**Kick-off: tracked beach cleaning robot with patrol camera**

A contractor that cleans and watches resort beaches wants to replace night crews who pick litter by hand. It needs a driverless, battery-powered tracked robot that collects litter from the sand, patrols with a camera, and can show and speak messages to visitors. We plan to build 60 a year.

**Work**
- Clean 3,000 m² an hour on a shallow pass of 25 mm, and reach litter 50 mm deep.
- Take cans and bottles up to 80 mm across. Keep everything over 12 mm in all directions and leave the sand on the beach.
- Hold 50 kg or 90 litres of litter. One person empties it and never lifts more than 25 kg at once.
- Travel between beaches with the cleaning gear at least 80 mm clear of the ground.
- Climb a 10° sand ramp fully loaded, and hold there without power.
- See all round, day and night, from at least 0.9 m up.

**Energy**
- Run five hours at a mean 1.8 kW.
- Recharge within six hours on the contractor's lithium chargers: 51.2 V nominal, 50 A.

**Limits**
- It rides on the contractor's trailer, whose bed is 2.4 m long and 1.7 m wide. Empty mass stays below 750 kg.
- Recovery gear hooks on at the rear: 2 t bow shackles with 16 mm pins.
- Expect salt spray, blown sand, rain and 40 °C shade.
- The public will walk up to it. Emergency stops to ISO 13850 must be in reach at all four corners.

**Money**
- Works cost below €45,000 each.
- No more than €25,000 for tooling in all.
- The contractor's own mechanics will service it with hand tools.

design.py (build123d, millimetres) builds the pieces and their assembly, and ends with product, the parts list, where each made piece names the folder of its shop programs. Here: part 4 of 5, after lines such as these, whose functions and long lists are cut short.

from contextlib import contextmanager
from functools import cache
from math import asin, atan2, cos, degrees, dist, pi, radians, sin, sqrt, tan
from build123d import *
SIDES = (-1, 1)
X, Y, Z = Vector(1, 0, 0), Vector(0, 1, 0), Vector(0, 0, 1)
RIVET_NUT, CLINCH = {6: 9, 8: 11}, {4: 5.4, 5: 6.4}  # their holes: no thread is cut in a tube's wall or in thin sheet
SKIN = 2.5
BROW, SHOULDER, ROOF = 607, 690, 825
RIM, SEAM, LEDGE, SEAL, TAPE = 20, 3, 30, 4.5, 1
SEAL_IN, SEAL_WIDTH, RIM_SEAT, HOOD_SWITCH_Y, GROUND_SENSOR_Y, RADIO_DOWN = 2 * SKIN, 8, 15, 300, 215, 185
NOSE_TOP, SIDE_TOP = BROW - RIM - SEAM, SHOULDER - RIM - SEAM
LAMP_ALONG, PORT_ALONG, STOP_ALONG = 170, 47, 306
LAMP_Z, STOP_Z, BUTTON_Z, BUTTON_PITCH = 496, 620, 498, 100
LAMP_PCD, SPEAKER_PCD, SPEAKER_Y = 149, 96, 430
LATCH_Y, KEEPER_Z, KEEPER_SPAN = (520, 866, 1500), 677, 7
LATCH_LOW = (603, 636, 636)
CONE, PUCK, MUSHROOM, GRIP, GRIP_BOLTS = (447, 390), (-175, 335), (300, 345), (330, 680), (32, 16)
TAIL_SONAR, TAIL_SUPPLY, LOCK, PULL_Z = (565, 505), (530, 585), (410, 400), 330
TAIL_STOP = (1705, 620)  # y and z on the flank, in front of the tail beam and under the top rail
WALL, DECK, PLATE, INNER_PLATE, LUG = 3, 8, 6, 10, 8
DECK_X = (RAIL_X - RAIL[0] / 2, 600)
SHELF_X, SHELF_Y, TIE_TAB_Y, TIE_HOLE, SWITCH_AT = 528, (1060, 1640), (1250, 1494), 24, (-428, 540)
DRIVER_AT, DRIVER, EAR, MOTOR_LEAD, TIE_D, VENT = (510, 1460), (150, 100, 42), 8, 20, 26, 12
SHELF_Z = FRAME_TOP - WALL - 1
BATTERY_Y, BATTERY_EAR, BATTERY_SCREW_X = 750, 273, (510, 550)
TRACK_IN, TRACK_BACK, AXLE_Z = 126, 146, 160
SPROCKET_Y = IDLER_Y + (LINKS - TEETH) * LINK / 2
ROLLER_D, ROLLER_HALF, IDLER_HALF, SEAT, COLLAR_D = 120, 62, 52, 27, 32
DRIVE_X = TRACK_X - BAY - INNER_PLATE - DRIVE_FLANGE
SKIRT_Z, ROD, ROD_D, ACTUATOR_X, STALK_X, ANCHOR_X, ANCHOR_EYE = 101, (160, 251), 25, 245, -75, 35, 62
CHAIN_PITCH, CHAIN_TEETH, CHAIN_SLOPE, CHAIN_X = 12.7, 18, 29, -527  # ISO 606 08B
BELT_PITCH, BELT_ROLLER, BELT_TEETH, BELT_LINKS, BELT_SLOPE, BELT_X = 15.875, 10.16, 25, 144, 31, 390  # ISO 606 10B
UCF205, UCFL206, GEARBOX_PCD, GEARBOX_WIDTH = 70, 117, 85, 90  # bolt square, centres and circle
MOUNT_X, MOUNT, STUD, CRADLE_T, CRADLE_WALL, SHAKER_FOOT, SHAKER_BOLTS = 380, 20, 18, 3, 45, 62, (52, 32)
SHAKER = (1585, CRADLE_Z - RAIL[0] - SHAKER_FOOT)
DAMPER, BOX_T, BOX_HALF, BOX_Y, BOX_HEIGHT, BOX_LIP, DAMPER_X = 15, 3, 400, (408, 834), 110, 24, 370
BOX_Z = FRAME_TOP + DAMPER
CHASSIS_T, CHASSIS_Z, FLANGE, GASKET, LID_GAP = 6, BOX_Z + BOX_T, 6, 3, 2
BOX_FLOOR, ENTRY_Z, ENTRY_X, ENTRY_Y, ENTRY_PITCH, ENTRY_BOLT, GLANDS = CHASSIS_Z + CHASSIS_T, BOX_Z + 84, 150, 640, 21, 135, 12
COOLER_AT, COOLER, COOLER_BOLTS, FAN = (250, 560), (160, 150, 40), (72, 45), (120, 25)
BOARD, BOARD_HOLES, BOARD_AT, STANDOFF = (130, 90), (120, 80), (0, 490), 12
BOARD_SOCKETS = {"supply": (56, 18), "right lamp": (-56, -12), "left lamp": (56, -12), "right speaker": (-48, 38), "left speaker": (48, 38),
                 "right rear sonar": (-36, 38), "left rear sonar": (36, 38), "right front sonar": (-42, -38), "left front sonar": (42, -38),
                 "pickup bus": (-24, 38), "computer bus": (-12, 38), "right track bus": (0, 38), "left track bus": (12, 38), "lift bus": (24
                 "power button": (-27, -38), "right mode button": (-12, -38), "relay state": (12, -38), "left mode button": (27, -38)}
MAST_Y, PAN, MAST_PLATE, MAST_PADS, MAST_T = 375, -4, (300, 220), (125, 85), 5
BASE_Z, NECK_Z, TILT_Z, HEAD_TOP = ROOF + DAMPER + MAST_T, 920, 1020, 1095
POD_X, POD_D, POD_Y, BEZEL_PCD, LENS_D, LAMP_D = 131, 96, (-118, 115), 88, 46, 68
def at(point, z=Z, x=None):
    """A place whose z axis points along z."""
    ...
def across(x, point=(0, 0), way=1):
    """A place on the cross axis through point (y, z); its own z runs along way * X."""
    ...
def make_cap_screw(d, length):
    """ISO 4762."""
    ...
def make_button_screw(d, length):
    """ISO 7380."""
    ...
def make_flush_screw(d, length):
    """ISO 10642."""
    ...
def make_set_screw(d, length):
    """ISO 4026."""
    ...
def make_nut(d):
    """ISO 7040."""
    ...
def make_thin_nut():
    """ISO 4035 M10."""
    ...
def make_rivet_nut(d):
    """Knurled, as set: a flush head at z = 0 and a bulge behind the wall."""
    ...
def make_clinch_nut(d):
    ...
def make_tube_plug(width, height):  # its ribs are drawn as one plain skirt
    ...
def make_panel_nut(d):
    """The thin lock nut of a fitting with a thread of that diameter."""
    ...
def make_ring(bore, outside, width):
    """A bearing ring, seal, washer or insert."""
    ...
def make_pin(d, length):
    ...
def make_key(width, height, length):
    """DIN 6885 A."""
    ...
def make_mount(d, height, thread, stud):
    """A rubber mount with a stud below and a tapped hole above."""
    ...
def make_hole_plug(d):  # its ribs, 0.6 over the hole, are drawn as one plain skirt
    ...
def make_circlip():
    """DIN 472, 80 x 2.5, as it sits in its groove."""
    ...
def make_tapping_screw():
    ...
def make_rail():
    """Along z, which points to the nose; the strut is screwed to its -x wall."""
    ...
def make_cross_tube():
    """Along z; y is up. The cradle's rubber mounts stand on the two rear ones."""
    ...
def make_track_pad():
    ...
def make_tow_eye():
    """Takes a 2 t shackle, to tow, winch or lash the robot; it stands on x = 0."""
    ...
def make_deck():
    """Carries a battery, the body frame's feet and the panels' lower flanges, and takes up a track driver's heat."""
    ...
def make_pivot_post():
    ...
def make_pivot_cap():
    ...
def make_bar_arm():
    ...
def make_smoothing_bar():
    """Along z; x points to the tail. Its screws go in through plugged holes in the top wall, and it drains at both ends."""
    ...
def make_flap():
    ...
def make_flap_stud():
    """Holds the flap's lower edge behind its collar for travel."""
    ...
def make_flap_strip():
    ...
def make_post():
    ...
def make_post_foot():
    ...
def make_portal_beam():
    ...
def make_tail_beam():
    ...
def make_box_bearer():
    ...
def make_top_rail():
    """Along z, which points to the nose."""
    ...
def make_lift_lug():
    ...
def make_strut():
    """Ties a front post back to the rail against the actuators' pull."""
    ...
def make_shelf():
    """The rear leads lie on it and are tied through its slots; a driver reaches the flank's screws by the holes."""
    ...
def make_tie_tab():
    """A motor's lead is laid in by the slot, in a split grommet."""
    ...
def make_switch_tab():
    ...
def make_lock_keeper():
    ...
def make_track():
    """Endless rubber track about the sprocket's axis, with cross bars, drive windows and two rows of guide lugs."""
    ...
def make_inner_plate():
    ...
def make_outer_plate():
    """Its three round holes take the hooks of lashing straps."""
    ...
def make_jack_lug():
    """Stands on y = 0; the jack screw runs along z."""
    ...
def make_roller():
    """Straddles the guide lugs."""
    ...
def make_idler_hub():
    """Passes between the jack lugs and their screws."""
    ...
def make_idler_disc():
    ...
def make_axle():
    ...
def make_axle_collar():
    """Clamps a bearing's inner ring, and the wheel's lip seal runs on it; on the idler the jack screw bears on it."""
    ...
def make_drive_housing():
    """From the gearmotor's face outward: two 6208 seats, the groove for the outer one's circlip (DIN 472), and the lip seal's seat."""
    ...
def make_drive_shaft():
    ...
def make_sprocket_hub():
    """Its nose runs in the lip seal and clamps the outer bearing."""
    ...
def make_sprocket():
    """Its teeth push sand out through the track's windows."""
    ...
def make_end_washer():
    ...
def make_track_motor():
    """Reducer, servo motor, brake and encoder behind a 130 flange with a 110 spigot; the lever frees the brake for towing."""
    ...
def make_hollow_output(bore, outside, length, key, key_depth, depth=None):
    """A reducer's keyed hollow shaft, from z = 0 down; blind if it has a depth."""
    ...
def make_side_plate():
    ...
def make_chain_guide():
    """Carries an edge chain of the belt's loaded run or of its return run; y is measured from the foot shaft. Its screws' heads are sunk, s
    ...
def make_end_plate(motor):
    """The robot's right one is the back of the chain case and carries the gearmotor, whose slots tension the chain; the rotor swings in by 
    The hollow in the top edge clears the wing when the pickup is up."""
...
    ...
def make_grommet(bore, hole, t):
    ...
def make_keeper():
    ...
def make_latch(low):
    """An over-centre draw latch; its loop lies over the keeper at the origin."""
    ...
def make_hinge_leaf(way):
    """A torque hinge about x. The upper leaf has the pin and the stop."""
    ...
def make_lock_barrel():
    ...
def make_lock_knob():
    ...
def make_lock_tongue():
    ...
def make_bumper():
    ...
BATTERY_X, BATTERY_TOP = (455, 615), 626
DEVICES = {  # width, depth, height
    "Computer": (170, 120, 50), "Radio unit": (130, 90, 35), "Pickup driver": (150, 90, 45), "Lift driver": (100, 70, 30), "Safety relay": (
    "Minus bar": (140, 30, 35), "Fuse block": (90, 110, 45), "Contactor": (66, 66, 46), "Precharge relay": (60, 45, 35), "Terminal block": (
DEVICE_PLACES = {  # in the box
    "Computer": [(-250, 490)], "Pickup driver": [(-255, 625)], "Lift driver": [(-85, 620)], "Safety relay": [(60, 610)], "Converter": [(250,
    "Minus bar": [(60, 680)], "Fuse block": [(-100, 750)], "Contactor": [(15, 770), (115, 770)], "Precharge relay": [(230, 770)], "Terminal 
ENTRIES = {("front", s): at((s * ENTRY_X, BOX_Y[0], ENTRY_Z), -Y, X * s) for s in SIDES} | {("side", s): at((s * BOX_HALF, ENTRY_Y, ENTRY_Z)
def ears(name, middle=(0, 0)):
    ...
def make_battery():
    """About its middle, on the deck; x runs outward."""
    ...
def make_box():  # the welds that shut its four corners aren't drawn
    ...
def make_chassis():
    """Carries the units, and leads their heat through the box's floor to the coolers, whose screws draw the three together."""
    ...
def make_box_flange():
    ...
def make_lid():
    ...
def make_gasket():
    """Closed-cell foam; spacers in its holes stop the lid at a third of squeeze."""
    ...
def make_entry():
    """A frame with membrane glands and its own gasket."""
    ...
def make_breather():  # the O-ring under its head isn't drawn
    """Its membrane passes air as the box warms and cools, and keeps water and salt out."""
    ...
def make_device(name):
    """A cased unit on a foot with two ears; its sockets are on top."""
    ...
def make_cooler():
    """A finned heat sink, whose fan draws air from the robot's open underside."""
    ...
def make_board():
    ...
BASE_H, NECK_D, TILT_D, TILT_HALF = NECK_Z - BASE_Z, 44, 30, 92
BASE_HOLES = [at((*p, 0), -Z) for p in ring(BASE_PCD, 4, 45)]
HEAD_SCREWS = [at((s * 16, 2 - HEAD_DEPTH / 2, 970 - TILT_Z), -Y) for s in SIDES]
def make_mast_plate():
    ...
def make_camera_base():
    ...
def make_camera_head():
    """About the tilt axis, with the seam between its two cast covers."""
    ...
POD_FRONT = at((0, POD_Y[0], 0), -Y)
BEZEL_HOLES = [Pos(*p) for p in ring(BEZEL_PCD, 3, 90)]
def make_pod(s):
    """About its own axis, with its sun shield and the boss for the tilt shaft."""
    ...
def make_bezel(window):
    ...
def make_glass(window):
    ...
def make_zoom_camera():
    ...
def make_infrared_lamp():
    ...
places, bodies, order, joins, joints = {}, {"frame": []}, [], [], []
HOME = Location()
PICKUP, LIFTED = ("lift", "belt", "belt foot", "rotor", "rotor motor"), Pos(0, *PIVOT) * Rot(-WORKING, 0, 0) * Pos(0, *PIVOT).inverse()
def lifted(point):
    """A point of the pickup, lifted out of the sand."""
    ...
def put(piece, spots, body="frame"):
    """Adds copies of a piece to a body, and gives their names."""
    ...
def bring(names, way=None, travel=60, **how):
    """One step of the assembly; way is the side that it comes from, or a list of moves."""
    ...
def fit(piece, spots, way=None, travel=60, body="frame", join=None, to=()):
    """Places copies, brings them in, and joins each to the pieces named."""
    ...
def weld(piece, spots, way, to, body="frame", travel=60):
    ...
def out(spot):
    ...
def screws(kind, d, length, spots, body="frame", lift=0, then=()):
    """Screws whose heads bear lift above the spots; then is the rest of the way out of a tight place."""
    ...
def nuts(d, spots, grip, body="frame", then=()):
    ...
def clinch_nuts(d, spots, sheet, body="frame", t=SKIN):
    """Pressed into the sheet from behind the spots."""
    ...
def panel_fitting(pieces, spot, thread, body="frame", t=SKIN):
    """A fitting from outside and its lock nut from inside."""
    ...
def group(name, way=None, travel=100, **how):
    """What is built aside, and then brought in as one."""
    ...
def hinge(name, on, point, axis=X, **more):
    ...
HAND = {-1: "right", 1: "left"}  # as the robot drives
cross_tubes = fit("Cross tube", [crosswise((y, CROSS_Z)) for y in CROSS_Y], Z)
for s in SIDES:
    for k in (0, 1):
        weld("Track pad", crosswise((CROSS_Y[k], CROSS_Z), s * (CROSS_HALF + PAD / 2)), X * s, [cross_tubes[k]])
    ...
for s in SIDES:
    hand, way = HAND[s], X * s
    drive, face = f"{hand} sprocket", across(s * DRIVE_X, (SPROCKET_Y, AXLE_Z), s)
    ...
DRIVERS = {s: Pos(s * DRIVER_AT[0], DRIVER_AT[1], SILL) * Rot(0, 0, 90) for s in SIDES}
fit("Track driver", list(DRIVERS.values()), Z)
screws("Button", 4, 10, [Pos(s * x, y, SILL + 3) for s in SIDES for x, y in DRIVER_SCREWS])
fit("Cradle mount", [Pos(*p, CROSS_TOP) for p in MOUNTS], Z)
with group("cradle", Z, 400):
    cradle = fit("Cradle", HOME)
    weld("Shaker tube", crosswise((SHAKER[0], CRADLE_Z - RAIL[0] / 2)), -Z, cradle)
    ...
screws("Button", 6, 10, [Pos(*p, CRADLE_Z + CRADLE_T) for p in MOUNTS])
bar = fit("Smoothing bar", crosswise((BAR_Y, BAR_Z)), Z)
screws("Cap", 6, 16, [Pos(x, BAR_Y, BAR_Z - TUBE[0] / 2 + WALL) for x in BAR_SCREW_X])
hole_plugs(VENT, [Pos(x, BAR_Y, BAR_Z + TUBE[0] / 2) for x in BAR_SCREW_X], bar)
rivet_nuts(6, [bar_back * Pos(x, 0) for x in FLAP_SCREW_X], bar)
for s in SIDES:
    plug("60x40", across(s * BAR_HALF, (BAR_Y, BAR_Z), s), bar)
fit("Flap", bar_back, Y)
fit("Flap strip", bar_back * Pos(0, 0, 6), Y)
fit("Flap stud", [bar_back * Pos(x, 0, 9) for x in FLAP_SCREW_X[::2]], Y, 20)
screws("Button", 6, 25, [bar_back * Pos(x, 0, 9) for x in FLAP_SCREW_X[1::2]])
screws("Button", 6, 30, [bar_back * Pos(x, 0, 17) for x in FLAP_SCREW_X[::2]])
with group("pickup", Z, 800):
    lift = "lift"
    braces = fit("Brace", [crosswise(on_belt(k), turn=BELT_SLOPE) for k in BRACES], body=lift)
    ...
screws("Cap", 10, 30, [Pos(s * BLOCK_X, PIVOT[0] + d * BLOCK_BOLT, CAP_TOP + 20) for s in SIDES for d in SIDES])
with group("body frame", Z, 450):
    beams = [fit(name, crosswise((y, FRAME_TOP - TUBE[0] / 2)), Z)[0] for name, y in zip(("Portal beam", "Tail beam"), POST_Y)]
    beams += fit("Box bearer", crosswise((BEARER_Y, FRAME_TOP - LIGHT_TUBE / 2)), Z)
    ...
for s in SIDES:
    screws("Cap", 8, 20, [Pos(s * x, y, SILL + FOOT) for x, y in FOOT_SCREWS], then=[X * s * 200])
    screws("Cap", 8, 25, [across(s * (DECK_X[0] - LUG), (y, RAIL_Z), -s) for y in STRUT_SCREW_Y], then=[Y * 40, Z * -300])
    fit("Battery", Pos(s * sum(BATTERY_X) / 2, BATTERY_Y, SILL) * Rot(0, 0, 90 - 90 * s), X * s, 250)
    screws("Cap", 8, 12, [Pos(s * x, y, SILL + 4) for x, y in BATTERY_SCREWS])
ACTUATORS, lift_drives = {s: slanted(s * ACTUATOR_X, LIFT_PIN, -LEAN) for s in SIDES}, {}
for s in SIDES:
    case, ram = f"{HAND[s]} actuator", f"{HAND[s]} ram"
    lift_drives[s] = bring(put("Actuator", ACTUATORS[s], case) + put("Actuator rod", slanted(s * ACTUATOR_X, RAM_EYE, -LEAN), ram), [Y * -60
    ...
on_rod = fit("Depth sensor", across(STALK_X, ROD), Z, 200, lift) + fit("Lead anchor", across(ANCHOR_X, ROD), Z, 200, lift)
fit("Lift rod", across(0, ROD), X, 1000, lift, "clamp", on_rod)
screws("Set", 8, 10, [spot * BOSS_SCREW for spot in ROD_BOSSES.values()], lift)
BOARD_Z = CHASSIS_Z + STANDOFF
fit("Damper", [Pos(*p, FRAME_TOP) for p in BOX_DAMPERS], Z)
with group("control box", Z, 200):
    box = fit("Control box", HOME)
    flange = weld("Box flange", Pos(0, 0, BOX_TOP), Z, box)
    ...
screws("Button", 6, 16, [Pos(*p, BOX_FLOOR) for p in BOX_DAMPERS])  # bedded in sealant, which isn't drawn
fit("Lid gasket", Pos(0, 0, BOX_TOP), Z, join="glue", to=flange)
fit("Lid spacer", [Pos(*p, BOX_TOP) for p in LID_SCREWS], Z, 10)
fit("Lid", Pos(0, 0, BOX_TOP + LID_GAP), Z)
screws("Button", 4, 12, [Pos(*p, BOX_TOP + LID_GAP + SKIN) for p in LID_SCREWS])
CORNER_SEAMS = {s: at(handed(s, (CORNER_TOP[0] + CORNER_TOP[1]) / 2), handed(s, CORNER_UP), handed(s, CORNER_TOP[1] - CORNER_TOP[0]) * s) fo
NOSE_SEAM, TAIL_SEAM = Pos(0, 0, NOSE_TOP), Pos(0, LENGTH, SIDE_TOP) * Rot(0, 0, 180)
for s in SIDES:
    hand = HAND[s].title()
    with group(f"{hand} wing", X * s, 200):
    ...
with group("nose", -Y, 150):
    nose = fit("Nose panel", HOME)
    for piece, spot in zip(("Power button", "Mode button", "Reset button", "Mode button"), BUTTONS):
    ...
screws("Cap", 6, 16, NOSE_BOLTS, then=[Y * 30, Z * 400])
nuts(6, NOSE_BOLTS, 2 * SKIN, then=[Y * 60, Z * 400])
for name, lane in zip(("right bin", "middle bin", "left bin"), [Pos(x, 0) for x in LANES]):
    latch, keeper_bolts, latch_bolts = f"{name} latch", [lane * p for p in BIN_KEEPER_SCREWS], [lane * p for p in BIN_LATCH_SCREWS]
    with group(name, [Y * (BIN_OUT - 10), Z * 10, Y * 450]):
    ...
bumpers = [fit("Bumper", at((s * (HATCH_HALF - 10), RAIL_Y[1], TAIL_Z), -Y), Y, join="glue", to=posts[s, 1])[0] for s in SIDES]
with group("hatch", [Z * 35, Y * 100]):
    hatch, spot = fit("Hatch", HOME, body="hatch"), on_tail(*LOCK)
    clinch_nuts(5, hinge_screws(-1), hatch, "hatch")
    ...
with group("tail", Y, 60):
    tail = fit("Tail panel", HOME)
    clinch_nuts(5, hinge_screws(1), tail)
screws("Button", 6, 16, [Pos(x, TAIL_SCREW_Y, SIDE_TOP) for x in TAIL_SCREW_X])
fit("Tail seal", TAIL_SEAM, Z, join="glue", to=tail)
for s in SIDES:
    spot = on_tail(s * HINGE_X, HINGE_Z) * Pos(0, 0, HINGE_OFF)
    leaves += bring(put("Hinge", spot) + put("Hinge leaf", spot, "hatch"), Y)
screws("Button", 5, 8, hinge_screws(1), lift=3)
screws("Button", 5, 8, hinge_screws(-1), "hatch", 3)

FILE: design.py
hinge("lock", "hatch", on_tail(*LOCK).position, Y, range=(0, 90), holds_by=lock)

# Hood, with display, antennas, radio unit and camera
MAST = Pos(0, MAST_Y)
HEAD = MAST * Rot(0, 0, PAN) * Pos(0, 0, TILT_Z)
with group("hood", Z, 400):
    hood = fit("Hood", HOME)
    for s in SIDES:
        with group(f"{HAND[s]} cheek", X * s, 60):
            cheek = fit(f"{HAND[s].title()} cheek", HOME, join="weld", to=hood)
            clinch_nuts(4, [on_cheek(s) * p for p in SPEAKER_HOLES] + [p for k in range(len(LATCH_Y)) for p in keeper_screws(s, k)], cheek)
        weld("Side seat", Pos(0, 0, SIDE_TOP + SEAM + SKIN / 2) * Rot(0, 90 - 90 * s, 0), -Z, cheek)
    for piece, seam in (("Corner seat", CORNER_SEAMS[-1]), ("Corner seat", CORNER_SEAMS[1]), ("Nose seat", NOSE_SEAM), ("Tail seat", TAIL_SEAM)):
        weld(piece, seam * Pos(0, 0, SEAM), -Z, hood)
    weld("Roof bow", [Pos(0, MAST_Y + s * MAST_PADS[1], ROOF - SKIN) for s in SIDES], -Z, hood)
    weld("Display boss", [ON_BROW * Pos(*p, -SKIN - BOSS) for p in DISPLAY_BOSSES], -out(ON_BROW), hood, travel=30)
    weld("Display boss", [RADIO * Pos(*p, -BOSS) for p in ears("Radio unit")], out(RADIO), hood, travel=30)
    fit("Radio unit", RADIO, out(RADIO))
    screws("Button", 4, 12, [RADIO * Pos(*p) for p in ears("Radio unit")], lift=3)
    fit("Hood handle", [Pos(*p, ROOF) for p in GRIPS], Z)
    screws("Button", 5, 16, GRIP_SCREWS, lift=2)
    nuts(5, GRIP_SCREWS, SKIN)
    tape = fit("Window tape", ON_BROW * Pos(0, 0, -SKIN), -out(ON_BROW), 40, join="glue", to=hood)
    fit("Window", ON_BROW * Pos(0, 0, -SKIN - TAPE), -out(ON_BROW), 40, join="glue", to=tape)
    DISPLAY = ON_BROW * Pos(0, 0, -SKIN - BOSS)
    fit("Display", DISPLAY, -out(ON_BROW), 40)
    screws("Cap", 4, 10, [DISPLAY * Pos(*p, -2) * Rot(180, 0, 0) for p in DISPLAY_BOSSES])
    for s in SIDES:
        fit("Speaker", on_cheek(s), out(on_cheek(s)))
        screws("Button", 4, 8, [on_cheek(s) * p for p in SPEAKER_HOLES], lift=3)
        for k, y in enumerate(LATCH_Y):
            fit("Keeper", on_flank(s, y, KEEPER_Z), X * s)
            screws("Button", 4, 6, keeper_screws(s, k), lift=1.5)
    for piece, point in zip(("Cone antenna", "Cone antenna", "Puck antenna", "Mushroom antenna"), [*CONES, PUCK, MUSHROOM]):
        panel_fitting([piece], Pos(*point, ROOF), 16)
    fit("Grommet", MAST * Pos(0, 0, ROOF), Z, 20)
    fit("Damper", [Pos(*p, ROOF) for p in MAST_DAMPERS], Z)
    nuts(6, [Pos(*p, ROOF) for p in MAST_DAMPERS], 2 * SKIN)
    with group("camera", Z):
        fit("Mast plate", MAST * Pos(0, 0, BASE_Z))
        base, head, shaft = put("Camera base", MAST * Pos(0, 0, BASE_Z)), put("Camera head", HEAD, "pan"), put("Tilt shaft", HEAD * across(0), "tilt")
        pan_drive, tilt_drive = base + head, head + shaft
        camera = base + head + shaft + put("Camera screw", [HEAD * p for p in HEAD_SCREWS], "pan")
        for s, module, window in ((-1, "Zoom camera", "Camera"), (1, "Infrared lamp", "Lamp")):
            pod = HEAD * Pos(s * POD_X, 0)
            camera += put(f"{HAND[s].title()} pod", pod, "tilt") + put("Camera screw", [pod * POD_FRONT * p * Pos(0, 0, 6) for p in BEZEL_HOLES], "tilt")
            camera += [put(piece, pod * POD_FRONT, "tilt")[0] for piece in (module, f"{window} glass", f"{window} bezel")]
        bring(camera, Z)
        screws("Button", 6, 16, [MAST * Pos(0, 0, BASE_Z) * p for p in BASE_HOLES], lift=MAST_T)
    screws("Button", 6, 12, [Pos(*p, BASE_Z) for p in MAST_DAMPERS])
# With its plug drawn and its six latches open, two people lift the hood off by its handles, and the hood switches stop the drives.
for s, k in [(s, k) for s in SIDES for k in range(len(LATCH_Y))]:
    fit("Short latch" if k else "Long latch", on_flank(s, LATCH_Y[k], KEEPER_Z), X * s)
    screws("Button", 4, 6, latch_screws(s, k), lift=1.5)
hinge("pan", "frame", HEAD.position, Z)
hinge("tilt", "pan", HEAD.position, Plane(HEAD).x_dir, range=(-90, 90))


# ================================================================ wiring
# Pack rail, 51.2 V, 35 A mean, 240 A for seconds, 25 mm2: both batteries > 150 A main fuse > isolator > first contactor's stud; minus returns by the bus bar.
#   The charge socket joins ahead of the isolator by a 63 A fuse and 10 mm2, for 50 A of charge. All is extra-low voltage and floats from the frame, so nothing is earthed.
# Drive rail: two contactors in series > branch fuses > track drivers (60 A and 25 mm2 each), pickup driver (40 A) and lift driver (15 A).
#   The precharge relay bridges the second contactor through its resistor only while the safety relay is on and the first is shut.
#   After 1.5 s its timed contact passes the safety relay's second channel on to that contactor's coil; it drops at once.
# Control rail, 24 V, 12 A: behind the isolator > 10 A fuse > converter > I/O board, computer, safety relay, both coolers' fans, and the terminal block for the hood.
# Track motors (50 A, 100 A peak), their brakes and encoders: one 20 mm hybrid cable each from their track driver, 4 x 10 mm2 with a brake pair and screened encoder pairs.
#   Each track driver's control lead brings CAN from the I/O board, and both torque-off channels and the brake's 24 V from the safety relay, by way of the terminal block.
# Rotor and belt motors (20 A, 13 A) with Hall sensors: pickup driver. Actuators (3 A) with potentiometers and end switches, and shaker (4 A): lift driver.
# Headlights and speakers: outputs of the I/O board. Power and mode buttons, ultrasonic sensors and the safety relay's state: its inputs.
# Ground sensors (height over the sand) and depth sensor (the pickup's angle): CAN at the lift driver, which keeps the blade at its depth by them.
# Camera (2 A), display, speakers and antennas: radio unit, under the hood. Its one lead (24 V, Ethernet, speakers, radio stop) ends in the hood plug, just inside the hatch.
# Four stop buttons, the radio stop, the hatch switch, both hood switches and the computer's watchdog contact: both channels of the safety relay.
#   It drops both contactors, takes the track drivers' torque off and cuts the brakes' supply, so that they set; its pilot lamp burns until the reset button is pressed.
# Each lead is drawn as one line, without its cores, keyed plugs and cable ties

cables = []
BLACK, RED, ORANGE, GREY, YELLOW = "black rubber", "red plastic", "orange plastic", "grey plastic", "yellow plastic"
ROOF_LEAD_Z = ROOF - 37


def cable(d, finish, *way):
    """A cable along straight runs with round bends. A name in way is the body that holds the points after it."""
    body, corner_list = "frame", []
    for item in way:
        if isinstance(item, str):
            body = item
        else:
            point = item.position if isinstance(item, Location) else Vector(item)
            corner_list.append((body, lifted(point) if body in PICKUP else point))
    runs = [b[1] - a[1] for a, b in zip(corner_list, corner_list[1:])]
    through = [(*corner_list[0], runs[0].normalized())]
    for k, (body, point) in enumerate(corner_list[1:-1]):
        a, b = runs[k].normalized(), runs[k + 1].normalized()
        room = min(runs[k].length * (0.95 if k == 0 else 0.49), runs[k + 1].length * (0.95 if k == len(runs) - 2 else 0.49))
        back = min(max(4.5 * d * tan(radians(a.get_angle(b)) / 2), 2 * d), room)
        through += [(body, point - a * back, a), (body, point + b * back, b)]
    through.append((*corner_list[-1], runs[-1].normalized()))
    cables.append({"d": d, "finish": finish, "through": [[body, [round(v, 1) for v in point], [round(v, 3) for v in way]] for body, point, way in through]})


def socket(name, dx=0, dy=0, k=0):
    """From the wiring level down to the top of a unit in the box."""
    (x, y), top = (BOARD_AT, BOARD_Z + 12) if name == "Control board" else (DEVICE_PLACES[name][k], BOX_FLOOR + DEVICES[name][2])
    return [(x + dx, y + dy, ENTRY_Z), (x + dx, y + dy, top)]


def plug_of(name):
    return "Control board", *BOARD_SOCKETS[name]


def gland(wall, s, k, outside=45, inside=35):
    """Into the box by gland k, counted outward on the front wall and rearward on a side wall."""
    spot = ENTRIES[wall, s] * Pos((k - (GLANDS - 1) / 2) * ENTRY_PITCH, 0)
    return [spot * Pos(0, 0, outside), spot * Pos(0, 0, -inside)]


def behind(spot, depth, run=30):
    return [spot * Pos(0, 0, -depth), spot * Pos(0, 0, -depth - run)]


def riser(s, k, low, high):
    """Up through tie tab k."""
    return [(s * (DECK_X[0] - TIE_HOLE), TIE_TAB_Y[k], z) for z in (low, high)]


def shelf(s, lane, d, start, k):
    """Forward along the shelf at x = lane, and up into gland k."""
    return [(s * lane, y, SHELF_Z + d / 2) for y in (start, SHELF_Y[0] - 160)] + gland("side", s, k, min(lane - BOX_HALF, 170), 40)


def link(d, finish, a, b):
    cable(d, finish, *socket(*a)[::-1], *socket(*b))


def roof_lead(d, s, k, start, y):
    """From the points of start to lane k under the roof at y, and round the box to the radio unit."""
    lane, end = s * (CONE[0] + 12 * k), RADIO * at((s * DEVICES["Radio unit"][0] / 2, 30 - 20 * k, 20), X * s)
    cable(d, BLACK, *start, (lane, y, ROOF_LEAD_Z), (lane, BOX_Y[1] + 20, ROOF_LEAD_Z), end * Pos(0, 0, 330), end)


for s in SIDES:
    k, terminal = int(s > 0), s * sum(BATTERY_X) / 2
    for n, (dy, finish, to) in enumerate(((-165, RED, ("Fuse block", s * 25, -35)), (-125, BLACK, ("Minus bar", s * 55)))):
        cable(9, finish, (terminal, BATTERY_Y + dy, BATTERY_TOP + 8), (terminal, BATTERY_Y + dy, ENTRY_Z), *gland("side", s, 1 + n, 45, 40), *socket(*to))
    plug, outlet = (s * (DRIVE_X - 310), SPROCKET_Y - 88, AXLE_Z), DRIVERS[s] * at((-DRIVER[0] / 2, 0, 28), -X)
    cable(MOTOR_LEAD, ORANGE, plug, (plug[0], TIE_TAB_Y[0], AXLE_Z), *riser(s, 0, AXLE_Z, outlet.position.Z), outlet * Pos(0, 0, 35), outlet)
    for n, (d, finish, lane, to) in enumerate(((9, RED, 544, ("Fuse block", s * 30, 12)), (9, BLACK, 554, ("Minus bar", 24 * k - 30)), (7, GREY, 563, ("Terminal block", s * 20, 12)))):
        top = (DRIVERS[s] * Pos(30 + 15 * n, s * 20, DRIVER[2])).position
        cable(d, finish, top, (top.X, top.Y, 690), *shelf(s, lane, d, 1390 + 20 * n, 10 - n), *socket(*to))
    cable(5, BLACK, *behind(on_tail(*TAIL_SONAR, s), 32, 70), *shelf(s, 610, 5, 1683, 4), (s * 120, 560, ENTRY_Z), *socket(*plug_of(f"{HAND[s]} rear sonar")))
    cable(5, YELLOW, *behind(on_flank(s, *TAIL_STOP), 55, 25), (s * 570, TAIL_STOP[0], SHELF_Z + 2.5), *shelf(s, 615, 5, TAIL_STOP[0], 3), *socket("Safety relay", s * 42, 0))
    fan, inlet = Vector(s * (COOLER_AT[0] + FAN[0] / 2), COOLER_AT[1], BOX_Z - COOLER[2] - FAN[1] / 2), gland("side", s, 0, 32)
    cable(4, BLACK, fan, (inlet[0].position.X, fan.Y, fan.Z), *inlet, *socket("Converter", s * 60, -28))
    roof_lead(5, s, 0, [(s * CONE[0], CONE[1], ROOF - 16)], CONE[1])
    roof_lead(4, s, 3, behind(on_cheek(s), 32), SPEAKER_Y + 70)
    cable(6, BLACK, *behind(on_corner(s, LAMP_ALONG, LAMP_Z), 70), (s * 370, 165, 520), (s * 345, 270, 745), *gland("front", s, 7), *socket(*plug_of(f"{HAND[s]} lamp")))
    cable(5, BLACK, *behind(on_corner(s, PORT_ALONG, LAMP_Z), 32, 90), (s * 330, 260, 735), *gland("front", s, 6), *socket(*plug_of(f"{HAND[s]} front sonar")))
    cable(5, YELLOW, *behind(on_corner(s, STOP_ALONG, STOP_Z), 55), (s * 500, 190, 715), *gland("front", s, 9, 70), *socket("Safety relay", s * 30, -10))
    cable(5, BLACK, *behind(GROUND_SENSORS[s], 50), *gland("front", s, 10, 55), *socket("Lift driver", s * 15, -8))
    cable(5, YELLOW, *behind(HOOD_SWITCHES[s], 50), (s * 550, HOOD_SWITCH_Y, 580), (s * 550, 345, 750), *gland("front", s, 11, 40), *socket("Safety relay", s * 20, 0))
    case, tail_end = f"{HAND[s]} actuator", ACTUATORS[s] * at((0, -101, -55), -Y)
    cable(7, BLACK, case, tail_end, tail_end * Pos(0, 0, 30), "frame", (s * 200, 215, 735), *gland("front", s, 4), *socket("Lift driver", s * 30, -20))
    link(4, GREY, ("Precharge relay", -15, -12) if k else ("Safety relay", -10, 12), ("Contactor", 0, -22, k))
    link(4, GREY, plug_of(f"{HAND[s]} track bus"), ("Terminal block", s * 20, -12))
    link(4, BLACK, plug_of(f"{HAND[s]} speaker"), ("Terminal block", s * 6, -12))
for k, to in enumerate((plug_of("power button"), plug_of("right mode button"), ("Safety relay", -10, -12), plug_of("left mode button"))):
    s, n = (-1, 1 - k) if k < 2 else (1, k - 2)
    cable(4, GREY, *behind(BUTTONS[k], 40, 45), (s * (25 + 12 * n), 130, 600), (s * (35 + 21 * n), 260, 740), *gland("front", s, n, inside=15), *socket(*to))
cable(4, GREY, *behind(PILOT, 25, 45), (65, 130, 600), (77, 260, 740), *gland("front", 1, 2), *socket("Safety relay", 0, -12))
for s, k, point in ((-1, 1, PUCK), (1, 2, MUSHROOM)):
    roof_lead(5, s, k, [(*point, ROOF - 16), (*point, ROOF_LEAD_Z)], point[1])
roof_lead(6, 1, 1, [(0, MAST_Y, BASE_Z), (0, MAST_Y, ROOF_LEAD_Z), (60, MAST_Y - 15, ROOF_LEAD_Z)], MAST_Y - 15)
roof_lead(5, -1, 2, [*behind(DISPLAY * Pos(-120, 0), 20), (-120, 255, ROOF_LEAD_Z)], 255)
sensor_side, eye = Vector(STALK_X + 16, ROD[0], ROD[1] + 118), Vector(ANCHOR_X, ROD[0], ROD[1] + ANCHOR_EYE)
cable(5, BLACK, "lift", sensor_side, sensor_side + X * 30, eye - X * 40, eye + X * 50, (110, 240, 450), "frame", (160, 340, 560), (120, 250, 660), *gland("front", 1, 3, 70), *socket("Lift driver", 0, -20))
rotor_plug = ROTOR_DRIVE * at((283, 0, -46), X)
cable(9, ORANGE, "lift", rotor_plug, rotor_plug * Pos(0, 0, 45), "frame", (-520, 320, 680), (-400, 310, 750), *gland("front", -1, 8, 60), *socket("Pickup driver", 30, -25))
belt_plug = BELT_MOTOR * at((263, 0, -46), X)
cable(9, ORANGE, "lift", belt_plug, belt_plug * Pos(0, 0, 70), "frame", (480, 1450, 695), *shelf(1, 534, 9, 1340, 11), *socket("Pickup driver", 50, 25))
cable(7, BLACK, (0, SHAKER[0] - 61, SHAKER[1]), (0, TIE_TAB_Y[1], SHAKER[1]), *riser(-1, 1, SHAKER[1], 690), *shelf(-1, 534, 7, 1340, 11), *socket("Lift driver", -30, 15))
cable(5, YELLOW, *behind(HATCH_SWITCH, 50, 40), (-480, 1680, 672), *shelf(-1, 573, 5, 1600, 7), *socket("Safety relay", -30, 12))
radio_back = RADIO * at((0, -DEVICES["Radio unit"][1] / 2, 18), -Y)
cable(10, BLACK, radio_back, radio_back * Pos(0, 0, 60), (440, 1100, 755), (440, 1600, 690), HOOD_PLUG * Pos(0, 0, 135), HOOD_PLUG * Pos(0, 0, 42))
cable(10, BLACK, *behind(HOOD_PLUG, 22, 40), HOOD_PLUG * Pos(-75, 0, -62), HOOD_PLUG * Pos(-75, 0, 150), *shelf(1, 573, 10, 1560, 7), *socket("Terminal block", 45, 0))
for dx, lane, n, to in ((-12, 594, 6, ("Fuse block", -25, 35)), (12, 603, 5, ("Contactor", -15, 0))):
    cable(9, RED, *behind(on_tail(*TAIL_SUPPLY, -1) * Pos(dx, 0), 50, 45), *shelf(-1, lane, 9, 1690, n), *socket(*to))
for dx, lane, n, finish, to in ((12, 594, 6, RED, ("Fuse block", 25, 35)), (-12, 603, 5, BLACK, ("Minus bar", 30))):
    cable(7, finish, *behind(on_tail(*TAIL_SUPPLY) * Pos(dx, 0), 50, 45), *shelf(1, lane, 7, 1690, n), *socket(*to))
for d, finish, a, b in ((9, RED, ("Contactor", 15, 0, 1), ("Fuse block", 0, 42)), (9, RED, ("Contactor", 15, 0), ("Contactor", -15, 0, 1)),
                        (4, RED, ("Contactor", -15, 14, 1), ("Precharge relay", 15, 12)), (4, RED, ("Contactor", 15, 14, 1), ("Precharge relay", -15, 0)), (4, GREY, ("Safety relay", 22, 12), ("Precharge relay", 0, -12)),
                        (7, RED, ("Fuse block", -30, -12), ("Pickup driver", -20, 25)), (7, BLACK, ("Minus bar", -42), ("Pickup driver", -45, 25)),
                        (5, RED, ("Fuse block", -8, -12), ("Lift driver", 15, 22)), (5, BLACK, ("Minus bar", -18), ("Lift driver", 35, 22)),
                        (5, RED, ("Contactor", -15, 14), ("Fuse block", 0, 15)), (5, RED, ("Fuse block", 30, -12), ("Converter", -50, 15)), (5, BLACK, ("Minus bar", 12), ("Converter", -25, 15)),
                        (6, BLACK, ("Converter", -50, -15), plug_of("supply")), (4, GREY, ("Safety relay", 10, -12), plug_of("relay state")),
                        (5, BLACK, ("Converter", 0, -15), ("Computer", 60, 45)), (5, BLACK, ("Converter", 25, -15), ("Terminal block", 35, -12)), (5, BLACK, ("Converter", 50, -15), ("Safety relay", 40, 10)),
                        (5, GREY, ("Computer", 30, -30), ("Terminal block", -35, -12)), (4, GREY, ("Computer", 30, 10), plug_of("computer bus")),
                        (7, YELLOW, ("Safety relay", 32, 2), ("Terminal block", -50, 0)), (4, YELLOW, ("Computer", 60, 20), ("Safety relay", -42, -12)),
                        (4, GREY, plug_of("pickup bus"), ("Pickup driver", -20, -25)), (4, GREY, plug_of("lift bus"), ("Lift driver", -8, 15))):
    link(d, finish, a, b)


if __name__ == "__main__":
    assembly = Compound(children=[
        *[place * make_rail() for place in places["Rail"]],  # Rail
        *[place * make_cross_tube() for place in places["Cross tube"]],  # Cross tube
        *[place * make_pivot_post() for place in places["Pivot post"]],  # Pivot post
        *[place * make_bar_arm() for place in places["Bar arm"]],  # Bar arm
        *[place * make_post() for place in places["Post"]],  # Post
        *[place * make_portal_beam() for place in places["Portal beam"]],  # Portal beam
        *[place * make_tail_beam() for place in places["Tail beam"]],  # Tail beam
        *[place * make_box_bearer() for place in places["Box bearer"]],  # Box bearer
        *[place * make_top_rail() for place in places["Top rail"]],  # Top rail
        *[place * make_smoothing_bar() for place in places["Smoothing bar"]],  # Smoothing bar
        *[place * make_track_pad() for place in places["Track pad"]],  # Track pad
        *[place * make_tow_eye() for place in places["Tow eye"]],  # Tow eye
        *[place * make_deck() for place in places["Deck"]],  # Deck
        *[place * make_pivot_cap() for place in places["Pivot cap"]],  # Pivot cap
        *[place * make_post_foot() for place in places["Post foot"]],  # Post foot
        *[place * make_lift_lug() for place in places["Lift lug"]],  # Lift lug
        *[place * make_strut() for place in places["Strut"]],  # Strut
        *[place * make_shelf() for place in places["Shelf"]],  # Shelf
        *[place * make_tie_tab() for place in places["Tie tab"]],  # Tie tab
        *[place * make_switch_tab() for place in places["Switch tab"]],  # Switch tab
        *[place * make_lock_keeper() for place in places["Lock keeper"]],  # Lock keeper
        *[place * make_flap() for place in places["Flap"]],  # Flap
        *[place * make_flap_strip() for place in places["Flap strip"]],  # Flap strip
        *[place * make_flap_stud() for place in places["Flap stud"]],  # Flap stud
        *[place * make_inner_plate() for place in places["Inner track plate"]],  # Inner track plate
        *[place * make_outer_plate() for place in places["Outer track plate"]],  # Outer track plate
        *[place * make_jack_lug() for place in places["Jack lug"]],  # Jack lug
        *[place * make_roller() for place in places["Roller"]],  # Roller
        *[place * make_idler_hub() for place in places["Idler hub"]],  # Idler hub
        *[place * make_idler_disc() for place in places["Idler disc"]],  # Idler disc
        *[place * make_axle() for place in places["Axle"]],  # Axle
        *[place * make_axle_collar() for place in places["Axle collar"]],  # Axle collar
        *[place * make_drive_housing() for place in places["Drive housing"]],  # Drive housing
        *[place * make_drive_shaft() for place in places["Drive shaft"]],  # Drive shaft
        *[place * make_sprocket_hub() for place in places["Sprocket hub"]],  # Sprocket hub
        *[place * make_sprocket() for place in places["Track sprocket"]],  # Track sprocket
        *[place * make_end_washer() for place in places["End washer"]],  # End washer
        *[place * make_side_plate() for place in places["Side plate"]],  # Side plate
        *[place * make_chain_guide() for place in places["Chain guide"]],  # Chain guide
        *[place * make_end_plate(False) for place in places["End plate"]],  # End plate
        *[place * make_end_plate(True) for place in places["Motor end plate"]],  # Motor end plate
        *[place * make_brace() for place in places["Brace"]],  # Brace
        *[place * make_front_bar() for place in places["Front bar"]],  # Front bar
        *[place * make_plate_tie() for place in places["Plate tie"]],  # Plate tie
        *[place * make_web() for place in places["Web"]],  # Web
        *[place * make_ramp() for place in places["Ramp"]],  # Ramp
        *[place * make_guard_tab() for place in places["Guard tab"]],  # Guard tab
        *[place * make_blade_carrier() for place in places["Blade carrier"]],  # Blade carrier
        *[place * make_guard() for place in places["Guard"]],  # Guard
        *[place * make_blade() for place in places["Blade"]],  # Blade
        *[place * make_rotor_tube() for place in places["Rotor tube"]],  # Rotor tube
        *[place * make_rotor_disc() for place in places["Rotor disc"]],  # Rotor disc
        *[place * make_rotor_stub(False) for place in places["Rotor stub"]],  # Rotor stub
        *[place * make_rotor_stub(True) for place in places["Driven stub"]],  # Driven stub
        *[place * make_comb() for place in places["Comb"]],  # Comb
        *[place * make_comb_strip() for place in places["Comb strip"]],  # Comb strip
        *[place * make_belt_shaft(True) for place in places["Head shaft"]],  # Head shaft
        *[place * make_belt_shaft(False) for place in places["Foot shaft"]],  # Foot shaft
        *[place * make_trunnion() for place in places["Trunnion"]],  # Trunnion
        *[place * make_pivot_bush() for place in places["Pivot bush"]],  # Pivot bush
        *[place * make_pivot_block() for place in places["Pivot block"]],  # Pivot block
        *[place * make_motor_adapter() for place in places["Motor adapter"]],  # Motor adapter
        *[place * make_nose_band() for place in places["Nose band"]],  # Nose band
        *[place * make_nose_cheek() for place in places["Nose cheek"]],  # Nose cheek
        *[place * make_cover_band() for place in places["Cover band"]],  # Cover band
        *[place * make_cover_plate() for place in places["Cover plate"]],  # Cover plate
        *[place * make_case_gasket() for place in places["Case gasket"]],  # Case gasket
        *[place * make_cover_spacer() for place in places["Cover spacer"]],  # Cover spacer
        *[place * make_rod_boss() for place in places["Rod boss"]],  # Rod boss
        *[place * make_lift_rod() for place in places["Lift rod"]],  # Lift rod
        *[place * make_cradle() for place in places["Cradle"]],  # Cradle
        *[place * make_shaker_tube() for place in places["Shaker tube"]],  # Shaker tube
        *[place * make_bin_pin() for place in places["Bin pin"]],  # Bin pin
        *[place * make_runner() for place in places["Runner"]],  # Runner
        *[place * make_divider() for place in places["Divider"]],  # Divider
        *[place * make_threshold() for place in places["Threshold"]],  # Threshold
        *[place * make_bin() for place in places["Bin"]],  # Bin

        *[place * make_carrying_bar() for place in places["Carrying bar"]],  # Carrying bar
        *[place * make_bin_stop() for place in places["Bin stop"]],  # Bin stop
        *[place * make_nose_panel() for place in places["Nose panel"]],  # Nose panel
        *[place * make_wing(-1) for place in places["Right wing"]],  # Right wing
        *[place * make_flank(-1) for place in places["Right flank"]],  # Right flank
        *[place * make_cheek(-1) for place in places["Right cheek"]],  # Right cheek
        *[place * make_wing(1) for place in places["Left wing"]],  # Left wing
        *[place * make_flank(1) for place in places["Left flank"]],  # Left flank
        *[place * make_cheek(1) for place in places["Left cheek"]],  # Left cheek
        *[place * make_tail_panel() for place in places["Tail panel"]],  # Tail panel
        *[place * make_hatch() for place in places["Hatch"]],  # Hatch
        *[place * make_hood() for place in places["Hood"]],  # Hood
        *[place * make_side_seat() for place in places["Side seat"]],  # Side seat
        *[place * make_seat("corner") for place in places["Corner seat"]],  # Corner seat
        *[place * make_seat("nose") for place in places["Nose seat"]],  # Nose seat
        *[place * make_seat("tail") for place in places["Tail seat"]],  # Tail seat
        *[place * make_roof_bow() for place in places["Roof bow"]],  # Roof bow
        *[place * make_boss() for place in places["Display boss"]],  # Display boss
        *[place * make_window() for place in places["Window"]],  # Window
        *[place * make_window_tape() for place in places["Window tape"]],  # Window tape
        *[place * make_seal("side") for place in places["Side seal"]],  # Side seal
        *[place * make_seal("corner") for place in places["Corner seal"]],  # Corner seal
        *[place * make_seal("nose") for place in places["Nose seal"]],  # Nose seal
        *[place * make_seal("tail") for place in places["Tail seal"]],  # Tail seal
        *[place * make_box() for place in places["Control box"]],  # Control box
        *[place * make_box_flange() for place in places["Box flange"]],  # Box flange
        *[place * make_chassis() for place in places["Chassis plate"]],  # Chassis plate
        *[place * make_lid() for place in places["Lid"]],  # Lid
        *[place * make_gasket() for place in places["Lid gasket"]],  # Lid gasket
        *[place * make_board() for place in places["Control board"]],  # Control board
        *[place * make_mast_plate() for place in places["Mast plate"]],  # Mast plate
        *[place * make_track() for place in places["Track"]],  # Track
        *[place * make_track_motor() for place in places["Track gearmotor"]],  # Track gearmotor
        *[place * make_hollow_output(35, 56, 62.9, 10, 3.3) for place in places["Track gearmotor output"]],  # Track gearmotor output
        *[place * make_ring(25, 33.6, 15) for place in places["Bearing 6205 inner"]],  # Bearing 6205 inner
        *[place * make_ring(33.7, 52, 15) for place in places["Bearing 6205 outer"]],  # Bearing 6205 outer
        *[place * make_ring(40, 53, 18) for place in places["Bearing 6208 inner"]],  # Bearing 6208 inner
        *[place * make_ring(53.1, 80, 18) for place in places["Bearing 6208 outer"]],  # Bearing 6208 outer
        *[place * make_rivet_nut(6) for place in places["Rivet nut M6"]],  # Rivet nut M6
        *[place * make_rivet_nut(8) for place in places["Rivet nut M8"]],  # Rivet nut M8
        *[place * make_clinch_nut(4) for place in places["Clinch nut M4"]],  # Clinch nut M4
        *[place * make_clinch_nut(5) for place in places["Clinch nut M5"]],  # Clinch nut M5
        *[place * make_ring(6.4, 12, 1.6) for place in places["Washer M6"]],  # Washer M6
        *[place * make_ring(8.4, 16, 1.6) for place in places["Washer M8"]],  # Washer M8
        *[place * make_ring(10.5, 20, 2) for place in places["Washer M10"]],  # Washer M10
        *[place * make_ring(13, 24, 2.5) for place in places["Washer M12"]],  # Washer M12
        *[place * make_thin_nut() for place in places["Jack nut"]],  # Jack nut
        *[place * make_tube_plug(60, 40) for place in places["Tube plug 60x40"]],  # Tube plug 60x40
        *[place * make_tube_plug(100, 40) for place in places["Tube plug 100x40"]],  # Tube plug 100x40
        *[place * make_tube_plug(25, 25) for place in places["Tube plug 25x25"]],  # Tube plug 25x25
        *[place * make_hole_plug(RIVET_NUT[6]) for place in places["Hole plug 9"]],  # Hole plug 9
        *[place * make_hole_plug(VENT) for place in places["Hole plug 12"]],  # Hole plug 12
        *[place * make_barrel_sensor() for place in places["Hatch switch"]],  # Hatch switch
        *[place * make_barrel_sensor() for place in places["Hood switch"]],  # Hood switch
        *[place * make_barrel_sensor() for place in places["Ground sensor"]],  # Ground sensor
        *[place * make_hood_plug() for place in places["Hood plug"]],  # Hood plug
        *[place * make_ring(50, 80, 10) for place in places["Lip seal"]],  # Lip seal
        *[place * make_ring(COLLAR_D, 52, 7) for place in places["Wheel seal"]],  # Wheel seal
        *[place * make_circlip() for place in places["Circlip"]],  # Circlip
        *[place * make_key(10, 8, 50) for place in places["Key 10x8x50"]],  # Key 10x8x50
        *[place * make_key(12, 8, 50) for place in places["Key 12x8x50"]],  # Key 12x8x50
        *[place * make_key(8, 7, 40) for place in places["Key 8x7x40"]],  # Key 8x7x40
        *[place * make_key(8, 7, 20) for place in places["Key 8x7x20"]],  # Key 8x7x20
        *[place * make_mount(25, MOUNT, 6, STUD) for place in places["Cradle mount"]],  # Cradle mount
        *[place * make_mount(25, DAMPER, 6, STUD) for place in places["Damper"]],  # Damper
        *[place * make_bin_latch() for place in places["Bin latch"]],  # Bin latch
        *[place * make_bin_lever() for place in places["Bin latch lever"]],  # Bin latch lever
        *[place * make_shaker() for place in places["Vibration motor"]],  # Vibration motor
        *[place * make_shaker_cap() for place in places["Vibration motor cap"]],  # Vibration motor cap
        *[place * make_shaker_weights() for place in places["Vibration motor rotor"]],  # Vibration motor rotor
        *[place * make_ring(37.1, 52, 15) for place in places["Head bearing outer"]],  # Head bearing outer
        *[place * make_insert_race(25, 37, 27) for place in places["Head bearing inner"]],  # Head bearing inner
        *[place * make_flange_unit(UCF205, 37, 27) for place in places["Foot bearing"]],  # Foot bearing
        *[place * make_insert_race(25, 37, 34) for place in places["Foot bearing inner"]],  # Foot bearing inner
        *[place * make_oval_unit(UCFL206, 42, 31) for place in places["Rotor bearing"]],  # Rotor bearing
        *[place * make_insert_race(30, 42, 38) for place in places["Rotor bearing inner"]],  # Rotor bearing inner
        *[place * make_chain_wheel(BELT_PITCH, BELT_TEETH, BELT_ROLLER, 9, False) for place in places["Belt sprocket"]],  # Belt sprocket
        *[place * make_chain_wheel(CHAIN_PITCH, CHAIN_TEETH, 8.5, 7.2, True) for place in places["Chain sprocket"]],  # Chain sprocket
        *[place * make_chain() for place in places["Chain"]],  # Chain
        *[place * make_sieve_belt() for place in places["Sieve belt"]],  # Sieve belt
        *[place * make_brush() for place in places["Brush strip"]],  # Brush strip
        *[place * make_skirt() for place in places["Skirt"]],  # Skirt
        *[place * make_pin(6, 44) for place in places["Spring pin"]],  # Spring pin
        *[place * make_angle_motor(245, False) for place in places["Belt gearmotor"]],  # Belt gearmotor
        *[place * make_hollow_output(25, 42, 71.9, 8, 3.3, 42) for place in places["Belt gearmotor output"]],  # Belt gearmotor output
        *[place * make_angle_motor(265, True) for place in places["Rotor gearmotor"]],  # Rotor gearmotor
        *[place * make_motor_shaft() for place in places["Rotor gearmotor output"]],  # Rotor gearmotor output
        *[place * make_actuator() for place in places["Actuator"]],  # Actuator
        *[place * make_actuator_rod() for place in places["Actuator rod"]],  # Actuator rod
        *[place * make_depth_sensor() for place in places["Depth sensor"]],  # Depth sensor
        *[place * make_lead_anchor() for place in places["Lead anchor"]],  # Lead anchor
        *[place * make_battery() for place in places["Battery"]],  # Battery
        *[place * make_device("Computer") for place in places["Computer"]],  # Computer
        *[place * make_device("Radio unit") for place in places["Radio unit"]],  # Radio unit
        *[place * make_device("Pickup driver") for place in places["Pickup driver"]],  # Pickup driver
        *[place * make_device("Lift driver") for place in places["Lift driver"]],  # Lift driver
        *[place * make_device("Safety relay") for place in places["Safety relay"]],  # Safety relay
        *[place * make_device("Converter") for place in places["Converter"]],  # Converter
        *[place * make_device("Minus bar") for place in places["Minus bar"]],  # Minus bar
        *[place * make_device("Fuse block") for place in places["Fuse block"]],  # Fuse block
        *[place * make_device("Contactor") for place in places["Contactor"]],  # Contactor
        *[place * make_device("Precharge relay") for place in places["Precharge relay"]],  # Precharge relay
        *[place * make_device("Terminal block") for place in places["Terminal block"]],  # Terminal block
        *[place * make_device("Track driver") for place in places["Track driver"]],  # Track driver
        *[place * make_cooler() for place in places["Cooler"]],  # Cooler
        *[place * make_entry() for place in places["Cable entry"]],  # Cable entry
        *[place * make_breather() for place in places["Breather"]],  # Breather
        *[place * make_ring(3, 4.2, STANDOFF) for place in places["Standoff"]],  # Standoff
        *[place * make_ring(4.3, 8, LID_GAP) for place in places["Lid spacer"]],  # Lid spacer
        *[place * make_lamp_case() for place in places["Headlight"]],  # Headlight
        *[place * make_lamp_guide(-20, 220) for place in places["Headlight ring"]],  # Headlight ring
        *[place * make_lamp_guide(200, 140) for place in places["Headlight indicator"]],  # Headlight indicator
        *[place * make_lamp_reflector() for place in places["Headlight reflector"]],  # Headlight reflector
        *[place * make_lamp_lens() for place in places["Headlight lens"]],  # Headlight lens
        *[place * make_sonar() for place in places["Ultrasonic sensor"]],  # Ultrasonic sensor
        *[place * make_stop_body() for place in places["Stop button"]],  # Stop button
        *[place * make_stop_head() for place in places["Stop button head"]],  # Stop button head
        *[place * make_button() for place in places["Power button"]],  # Power button
        *[place * make_button() for place in places["Mode button"]],  # Mode button
        *[place * make_button() for place in places["Reset button"]],  # Reset button
        *[place * make_pilot_lamp() for place in places["Pilot lamp"]],  # Pilot lamp
        *[place * make_isolator() for place in places["Isolator"]],  # Isolator
        *[place * make_charge_socket() for place in places["Charge socket"]],  # Charge socket
        *[place * make_panel_nut(8) for place in places["Lock nut M8"]],  # Lock nut M8
        *[place * make_panel_nut(16) for place in places["Lock nut M16"]],  # Lock nut M16
        *[place * make_panel_nut(18) for place in places["Lock nut M18"]],  # Lock nut M18
        *[place * make_panel_nut(19) for place in places["Lock nut M19"]],  # Lock nut M19
        *[place * make_panel_nut(22) for place in places["Lock nut M22"]],  # Lock nut M22
        *[place * make_panel_nut(50) for place in places["Lock nut M50"]],  # Lock nut M50
        *[place * make_speaker() for place in places["Speaker"]],  # Speaker
        *[place * make_cone_antenna() for place in places["Cone antenna"]],  # Cone antenna
        *[place * make_mushroom_antenna() for place in places["Mushroom antenna"]],  # Mushroom antenna
        *[place * make_puck_antenna() for place in places["Puck antenna"]],  # Puck antenna
        *[place * make_grommet(6, 16.4, SKIN) for place in places["Grommet"]],  # Grommet
        *[place * make_grommet(MOTOR_LEAD, TIE_D, WALL) for place in places["Split grommet"]],  # Split grommet
        *[place * make_grommet(7, TIE_D, WALL) for place in places["Shaker grommet"]],  # Shaker grommet
        *[place * make_tie_mount() for place in places["Tie mount"]],  # Tie mount
        *[place * make_display() for place in places["Display"]],  # Display
        *[place * make_keeper() for place in places["Keeper"]],  # Keeper
        *[place * make_latch(LATCH_LOW[0]) for place in places["Long latch"]],  # Long latch
        *[place * make_latch(LATCH_LOW[1]) for place in places["Short latch"]],  # Short latch
        *[place * make_hinge_leaf(1) for place in places["Hinge"]],  # Hinge
        *[place * make_hinge_leaf(-1) for place in places["Hinge leaf"]],  # Hinge leaf
        *[place * make_lock_barrel() for place in places["Cam lock"]],  # Cam lock
        *[place * make_lock_knob() for place in places["Cam lock knob"]],  # Cam lock knob
        *[place * make_lock_tongue() for place in places["Lock tongue"]],  # Lock tongue
        *[place * make_bumper() for place in places["Bumper"]],  # Bumper
        *[place * make_handle() for place in places["Bin handle"]],  # Bin handle
        *[place * make_handle() for place in places["Hatch handle"]],  # Hatch handle
        *[place * make_hood_handle() for place in places["Hood handle"]],  # Hood handle
        *[place * make_hood_pin() for place in places["Hood pin"]],  # Hood pin
        *[place * make_camera_base() for place in places["Camera base"]],  # Camera base
        *[place * make_camera_head() for place in places["Camera head"]],  # Camera head
        *[place * make_pin(TILT_D, 2 * TILT_HALF) for place in places["Tilt shaft"]],  # Tilt shaft
        *[place * make_pod(-1) for place in places["Right pod"]],  # Right pod
        *[place * make_pod(1) for place in places["Left pod"]],  # Left pod
        *[place * make_bezel(LENS_D) for place in places["Camera bezel"]],  # Camera bezel
        *[place * make_bezel(LAMP_D) for place in places["Lamp bezel"]],  # Lamp bezel
        *[place * make_zoom_camera() for place in places["Zoom camera"]],  # Zoom camera
        *[place * make_infrared_lamp() for place in places["Infrared lamp"]],  # Infrared lamp
        *[place * make_glass(LENS_D) for place in places["Camera glass"]],  # Camera glass
        *[place * make_glass(LAMP_D) for place in places["Lamp glass"]],  # Lamp glass
        *[place * make_tapping_screw() for place in places["Camera screw"]],  # Camera screw
        *[place * make_button_screw(4, 6) for place in places["Button screw M4x6"]],  # Button screw M4x6
        *[place * make_button_screw(4, 8) for place in places["Button screw M4x8"]],  # Button screw M4x8
        *[place * make_button_screw(4, 10) for place in places["Button screw M4x10"]],  # Button screw M4x10
        *[place * make_button_screw(4, 12) for place in places["Button screw M4x12"]],  # Button screw M4x12
        *[place * make_button_screw(5, 8) for place in places["Button screw M5x8"]],  # Button screw M5x8
        *[place * make_button_screw(5, 16) for place in places["Button screw M5x16"]],  # Button screw M5x16
        *[place * make_button_screw(6, 10) for place in places["Button screw M6x10"]],  # Button screw M6x10
        *[place * make_button_screw(6, 12) for place in places["Button screw M6x12"]],  # Button screw M6x12
        *[place * make_button_screw(6, 16) for place in places["Button screw M6x16"]],  # Button screw M6x16
        *[place * make_button_screw(6, 25) for place in places["Button screw M6x25"]],  # Button screw M6x25
        *[place * make_button_screw(6, 30) for place in places["Button screw M6x30"]],  # Button screw M6x30
        *[place * make_cap_screw(3, 6) for place in places["Cap screw M3x6"]],  # Cap screw M3x6
        *[place * make_cap_screw(4, 10) for place in places["Cap screw M4x10"]],  # Cap screw M4x10
        *[place * make_cap_screw(6, 10) for place in places["Cap screw M6x10"]],  # Cap screw M6x10
        *[place * make_cap_screw(6, 16) for place in places["Cap screw M6x16"]],  # Cap screw M6x16
        *[place * make_cap_screw(6, 20) for place in places["Cap screw M6x20"]],  # Cap screw M6x20
        *[place * make_cap_screw(6, 45) for place in places["Cap screw M6x45"]],  # Cap screw M6x45
        *[place * make_cap_screw(6, 80) for place in places["Cap screw M6x80"]],  # Cap screw M6x80
        *[place * make_cap_screw(8, 12) for place in places["Cap screw M8x12"]],  # Cap screw M8x12
        *[place * make_cap_screw(8, 16) for place in places["Cap screw M8x16"]],  # Cap screw M8x16
        *[place * make_cap_screw(8, 20) for place in places["Cap screw M8x20"]],  # Cap screw M8x20
        *[place * make_cap_screw(8, 25) for place in places["Cap screw M8x25"]],  # Cap screw M8x25
        *[place * make_cap_screw(8, 30) for place in places["Cap screw M8x30"]],  # Cap screw M8x30
        *[place * make_cap_screw(8, 100) for place in places["Cap screw M8x100"]],  # Cap screw M8x100
        *[place * make_cap_screw(10, 25) for place in places["Cap screw M10x25"]],  # Cap screw M10x25
        *[place * make_cap_screw(10, 30) for place in places["Cap screw M10x30"]],  # Cap screw M10x30
        *[place * make_cap_screw(10, 35) for place in places["Cap screw M10x35"]],  # Cap screw M10x35
        *[place * make_cap_screw(12, 25) for place in places["Cap screw M12x25"]],  # Cap screw M12x25
        *[place * make_cap_screw(12, 30) for place in places["Cap screw M12x30"]],  # Cap screw M12x30
        *[place * make_cap_screw(12, 65) for place in places["Cap screw M12x65"]],  # Cap screw M12x65
        *[place * make_flush_screw(5, 20) for place in places["Flush screw M5x20"]],  # Flush screw M5x20
        *[place * make_flush_screw(5, 30) for place in places["Flush screw M5x30"]],  # Flush screw M5x30
        *[place * make_flush_screw(6, 16) for place in places["Flush screw M6x16"]],  # Flush screw M6x16
        *[place * make_nut(4) for place in places["Nut M4"]],  # Nut M4
        *[place * make_nut(5) for place in places["Nut M5"]],  # Nut M5
        *[place * make_nut(6) for place in places["Nut M6"]],  # Nut M6
        *[place * make_nut(10) for place in places["Nut M10"]],  # Nut M10
        *[place * make_nut(12) for place in places["Nut M12"]],  # Nut M12
        *[place * make_set_screw(6, 6) for place in places["Set screw M6x6"]],  # Set screw M6x6
        *[place * make_set_screw(6, 8) for place in places["Set screw M6x8"]],  # Set screw M6x8
        *[place * make_set_screw(8, 10) for place in places["Set screw M8x10"]],  # Set screw M8x10
        *[place * make_set_screw(10, 60) for place in places["Set screw M10x60"]],  # Set screw M10x60
        *[place * make_set_screw(10, 80) for place in places["Set screw M10x80"]],  # Set screw M10x80
    ])

    CAMERA = "vehicle pan-tilt zoom camera with infrared lamp, 24 V 45 W, Ethernet, self-locking worm gear motors with home sensors, IP66"
    product = {
        "name": "Tracked beach cleaning robot",
        "yearly": 60,
        "pieces": {
            "Rail": {"folder": "rail", "material": "mild steel S235", "finish": "black paint"},
            "Cross tube": {"folder": "cross_tube", "material": "mild steel S235", "finish": "black paint"},
            "Pivot post": {"folder": "pivot_post", "material": "mild steel S235", "finish": "black paint"},
            "Bar arm": {"folder": "bar_arm", "material": "mild steel S235", "finish": "black paint"},
            "Post": {"folder": "post", "material": "mild steel S235", "finish": "black paint"},
            "Portal beam": {"folder": "portal_beam", "material": "mild steel S235", "finish": "black paint"},
            "Tail beam": {"folder": "tail_beam", "material": "mild steel S235", "finish": "black paint"},
            "Box bearer": {"folder": "box_bearer", "material": "mild steel S235", "finish": "black paint"},
            "Top rail": {"folder": "top_rail", "material": "mild steel S235", "finish": "black paint"},
            "Smoothing bar": {"folder": "smoothing_bar", "material": "mild steel S235", "finish": "#e4eaf0 paint"},
            "Track pad": {"folder": "track_pad", "material": "mild steel S235", "finish": "black paint"},
            "Tow eye": {"folder": "tow_eye", "material": "mild steel S235", "finish": "black paint"},
            "Deck": {"folder": "deck", "material": "mild steel S235", "finish": "black paint"},
            "Pivot cap": {"folder": "pivot_cap", "material": "mild steel S235", "finish": "black paint"},
            "Post foot": {"folder": "post_foot", "material": "mild steel S235", "finish": "black paint"},
            "Lift lug": {"folder": "lift_lug", "material": "mild steel S235", "finish": "black paint"},
            "Strut": {"folder": "strut", "material": "mild steel S235", "finish": "black paint"},
            "Shelf": {"folder": "shelf", "material": "mild steel S235", "finish": "black paint"},
            "Tie tab": {"folder": "tie_tab", "material": "mild steel S235", "finish": "black paint"},
            "Switch tab": {"folder": "switch_tab", "material": "mild steel S235", "finish": "black paint"},
            "Lock keeper": {"folder": "lock_keeper", "material": "mild steel S235", "finish": "black paint"},
            "Flap": {"folder": "flap", "material": "rubber EPDM", "finish": "black rubber"},
            "Flap strip": {"folder": "flap_strip", "material": "stainless steel 304", "finish": "stainless steel"},
            "Flap stud": {"folder": "flap_stud", "material": "stainless steel 304", "finish": "stainless steel"},
            "Inner track plate": {"folder": "inner_track_plate", "material": "structural steel S355", "finish": "black paint"},
            "Outer track plate": {"folder": "outer_track_plate", "material": "mild steel S235", "finish": "#b9bcbc paint"},
            "Jack lug": {"folder": "jack_lug", "material": "mild steel S235", "finish": "#4a4c50 paint"},
            "Roller": {"folder": "roller", "material": "aluminium 6061-T6", "finish": "black anodised aluminium"},
            "Idler hub": {"folder": "idler_hub", "material": "mild steel S235", "finish": "black paint"},
            "Idler disc": {"folder": "idler_disc", "material": "mild steel S235", "finish": "black paint"},
            "Axle": {"folder": "axle", "material": "stainless steel 304", "finish": "stainless steel"},
            "Axle collar": {"folder": "axle_collar", "material": "stainless steel 304", "finish": "stainless steel"},
            "Drive housing": {"folder": "drive_housing", "material": "steel C45", "finish": "black paint"},
            "Drive shaft": {"folder": "drive_shaft", "material": "alloy steel 42CrMo4", "finish": "blackened steel"},
            "Sprocket hub": {"folder": "sprocket_hub", "material": "steel C45", "finish": "zinc steel"},
            "Track sprocket": {"folder": "track_sprocket", "material": "steel C45", "finish": "black paint"},
            "End washer": {"folder": "end_washer", "material": "stainless steel 304", "finish": "stainless steel"},
            "Side plate": {"folder": "side_plate", "material": "mild steel S235", "finish": "#4a4c50 paint"},
            "Chain guide": {"folder": "chain_guide", "material": "acetal (POM)", "finish": "white plastic"},
            "End plate": {"folder": "end_plate", "material": "mild steel S235", "finish": "#4a4c50 paint"},
            "Motor end plate": {"folder": "motor_end_plate", "material": "mild steel S235", "finish": "#4a4c50 paint"},
            "Brace": {"folder": "brace", "material": "mild steel S235", "finish": "#4a4c50 paint"},
            "Front bar": {"folder": "front_bar", "material": "mild steel S235", "finish": "#2c2d31 paint"},
            "Plate tie": {"folder": "plate_tie", "material": "mild steel S235", "finish": "#4a4c50 paint"},
            "Web": {"folder": "web", "material": "mild steel S235", "finish": "#4a4c50 paint"},
            "Ramp": {"folder": "ramp", "material": "mild steel S235", "finish": "#4a4c50 paint"},
            "Guard tab": {"folder": "guard_tab", "material": "mild steel S235", "finish": "#4a4c50 paint"},
            "Blade carrier": {"folder": "blade_carrier", "material": "mild steel S235", "finish": "#4a4c50 paint"},
            "Guard": {"folder": "guard", "material": "stainless steel 304", "finish": "#e4eaf0 paint"},
            "Blade": {"folder": "blade", "material": "wear steel 450 HB", "finish": "#4a4c50 paint"},
            "Rotor tube": {"folder": "rotor_tube", "material": "stainless steel 304", "finish": "stainless steel"},
            "Rotor disc": {"folder": "rotor_disc", "material": "stainless steel 304", "finish": "stainless steel"},
            "Rotor stub": {"folder": "rotor_stub", "material": "stainless steel 304", "finish": "stainless steel"},
            "Driven stub": {"folder": "driven_stub", "material": "stainless steel 304", "finish": "stainless steel"},
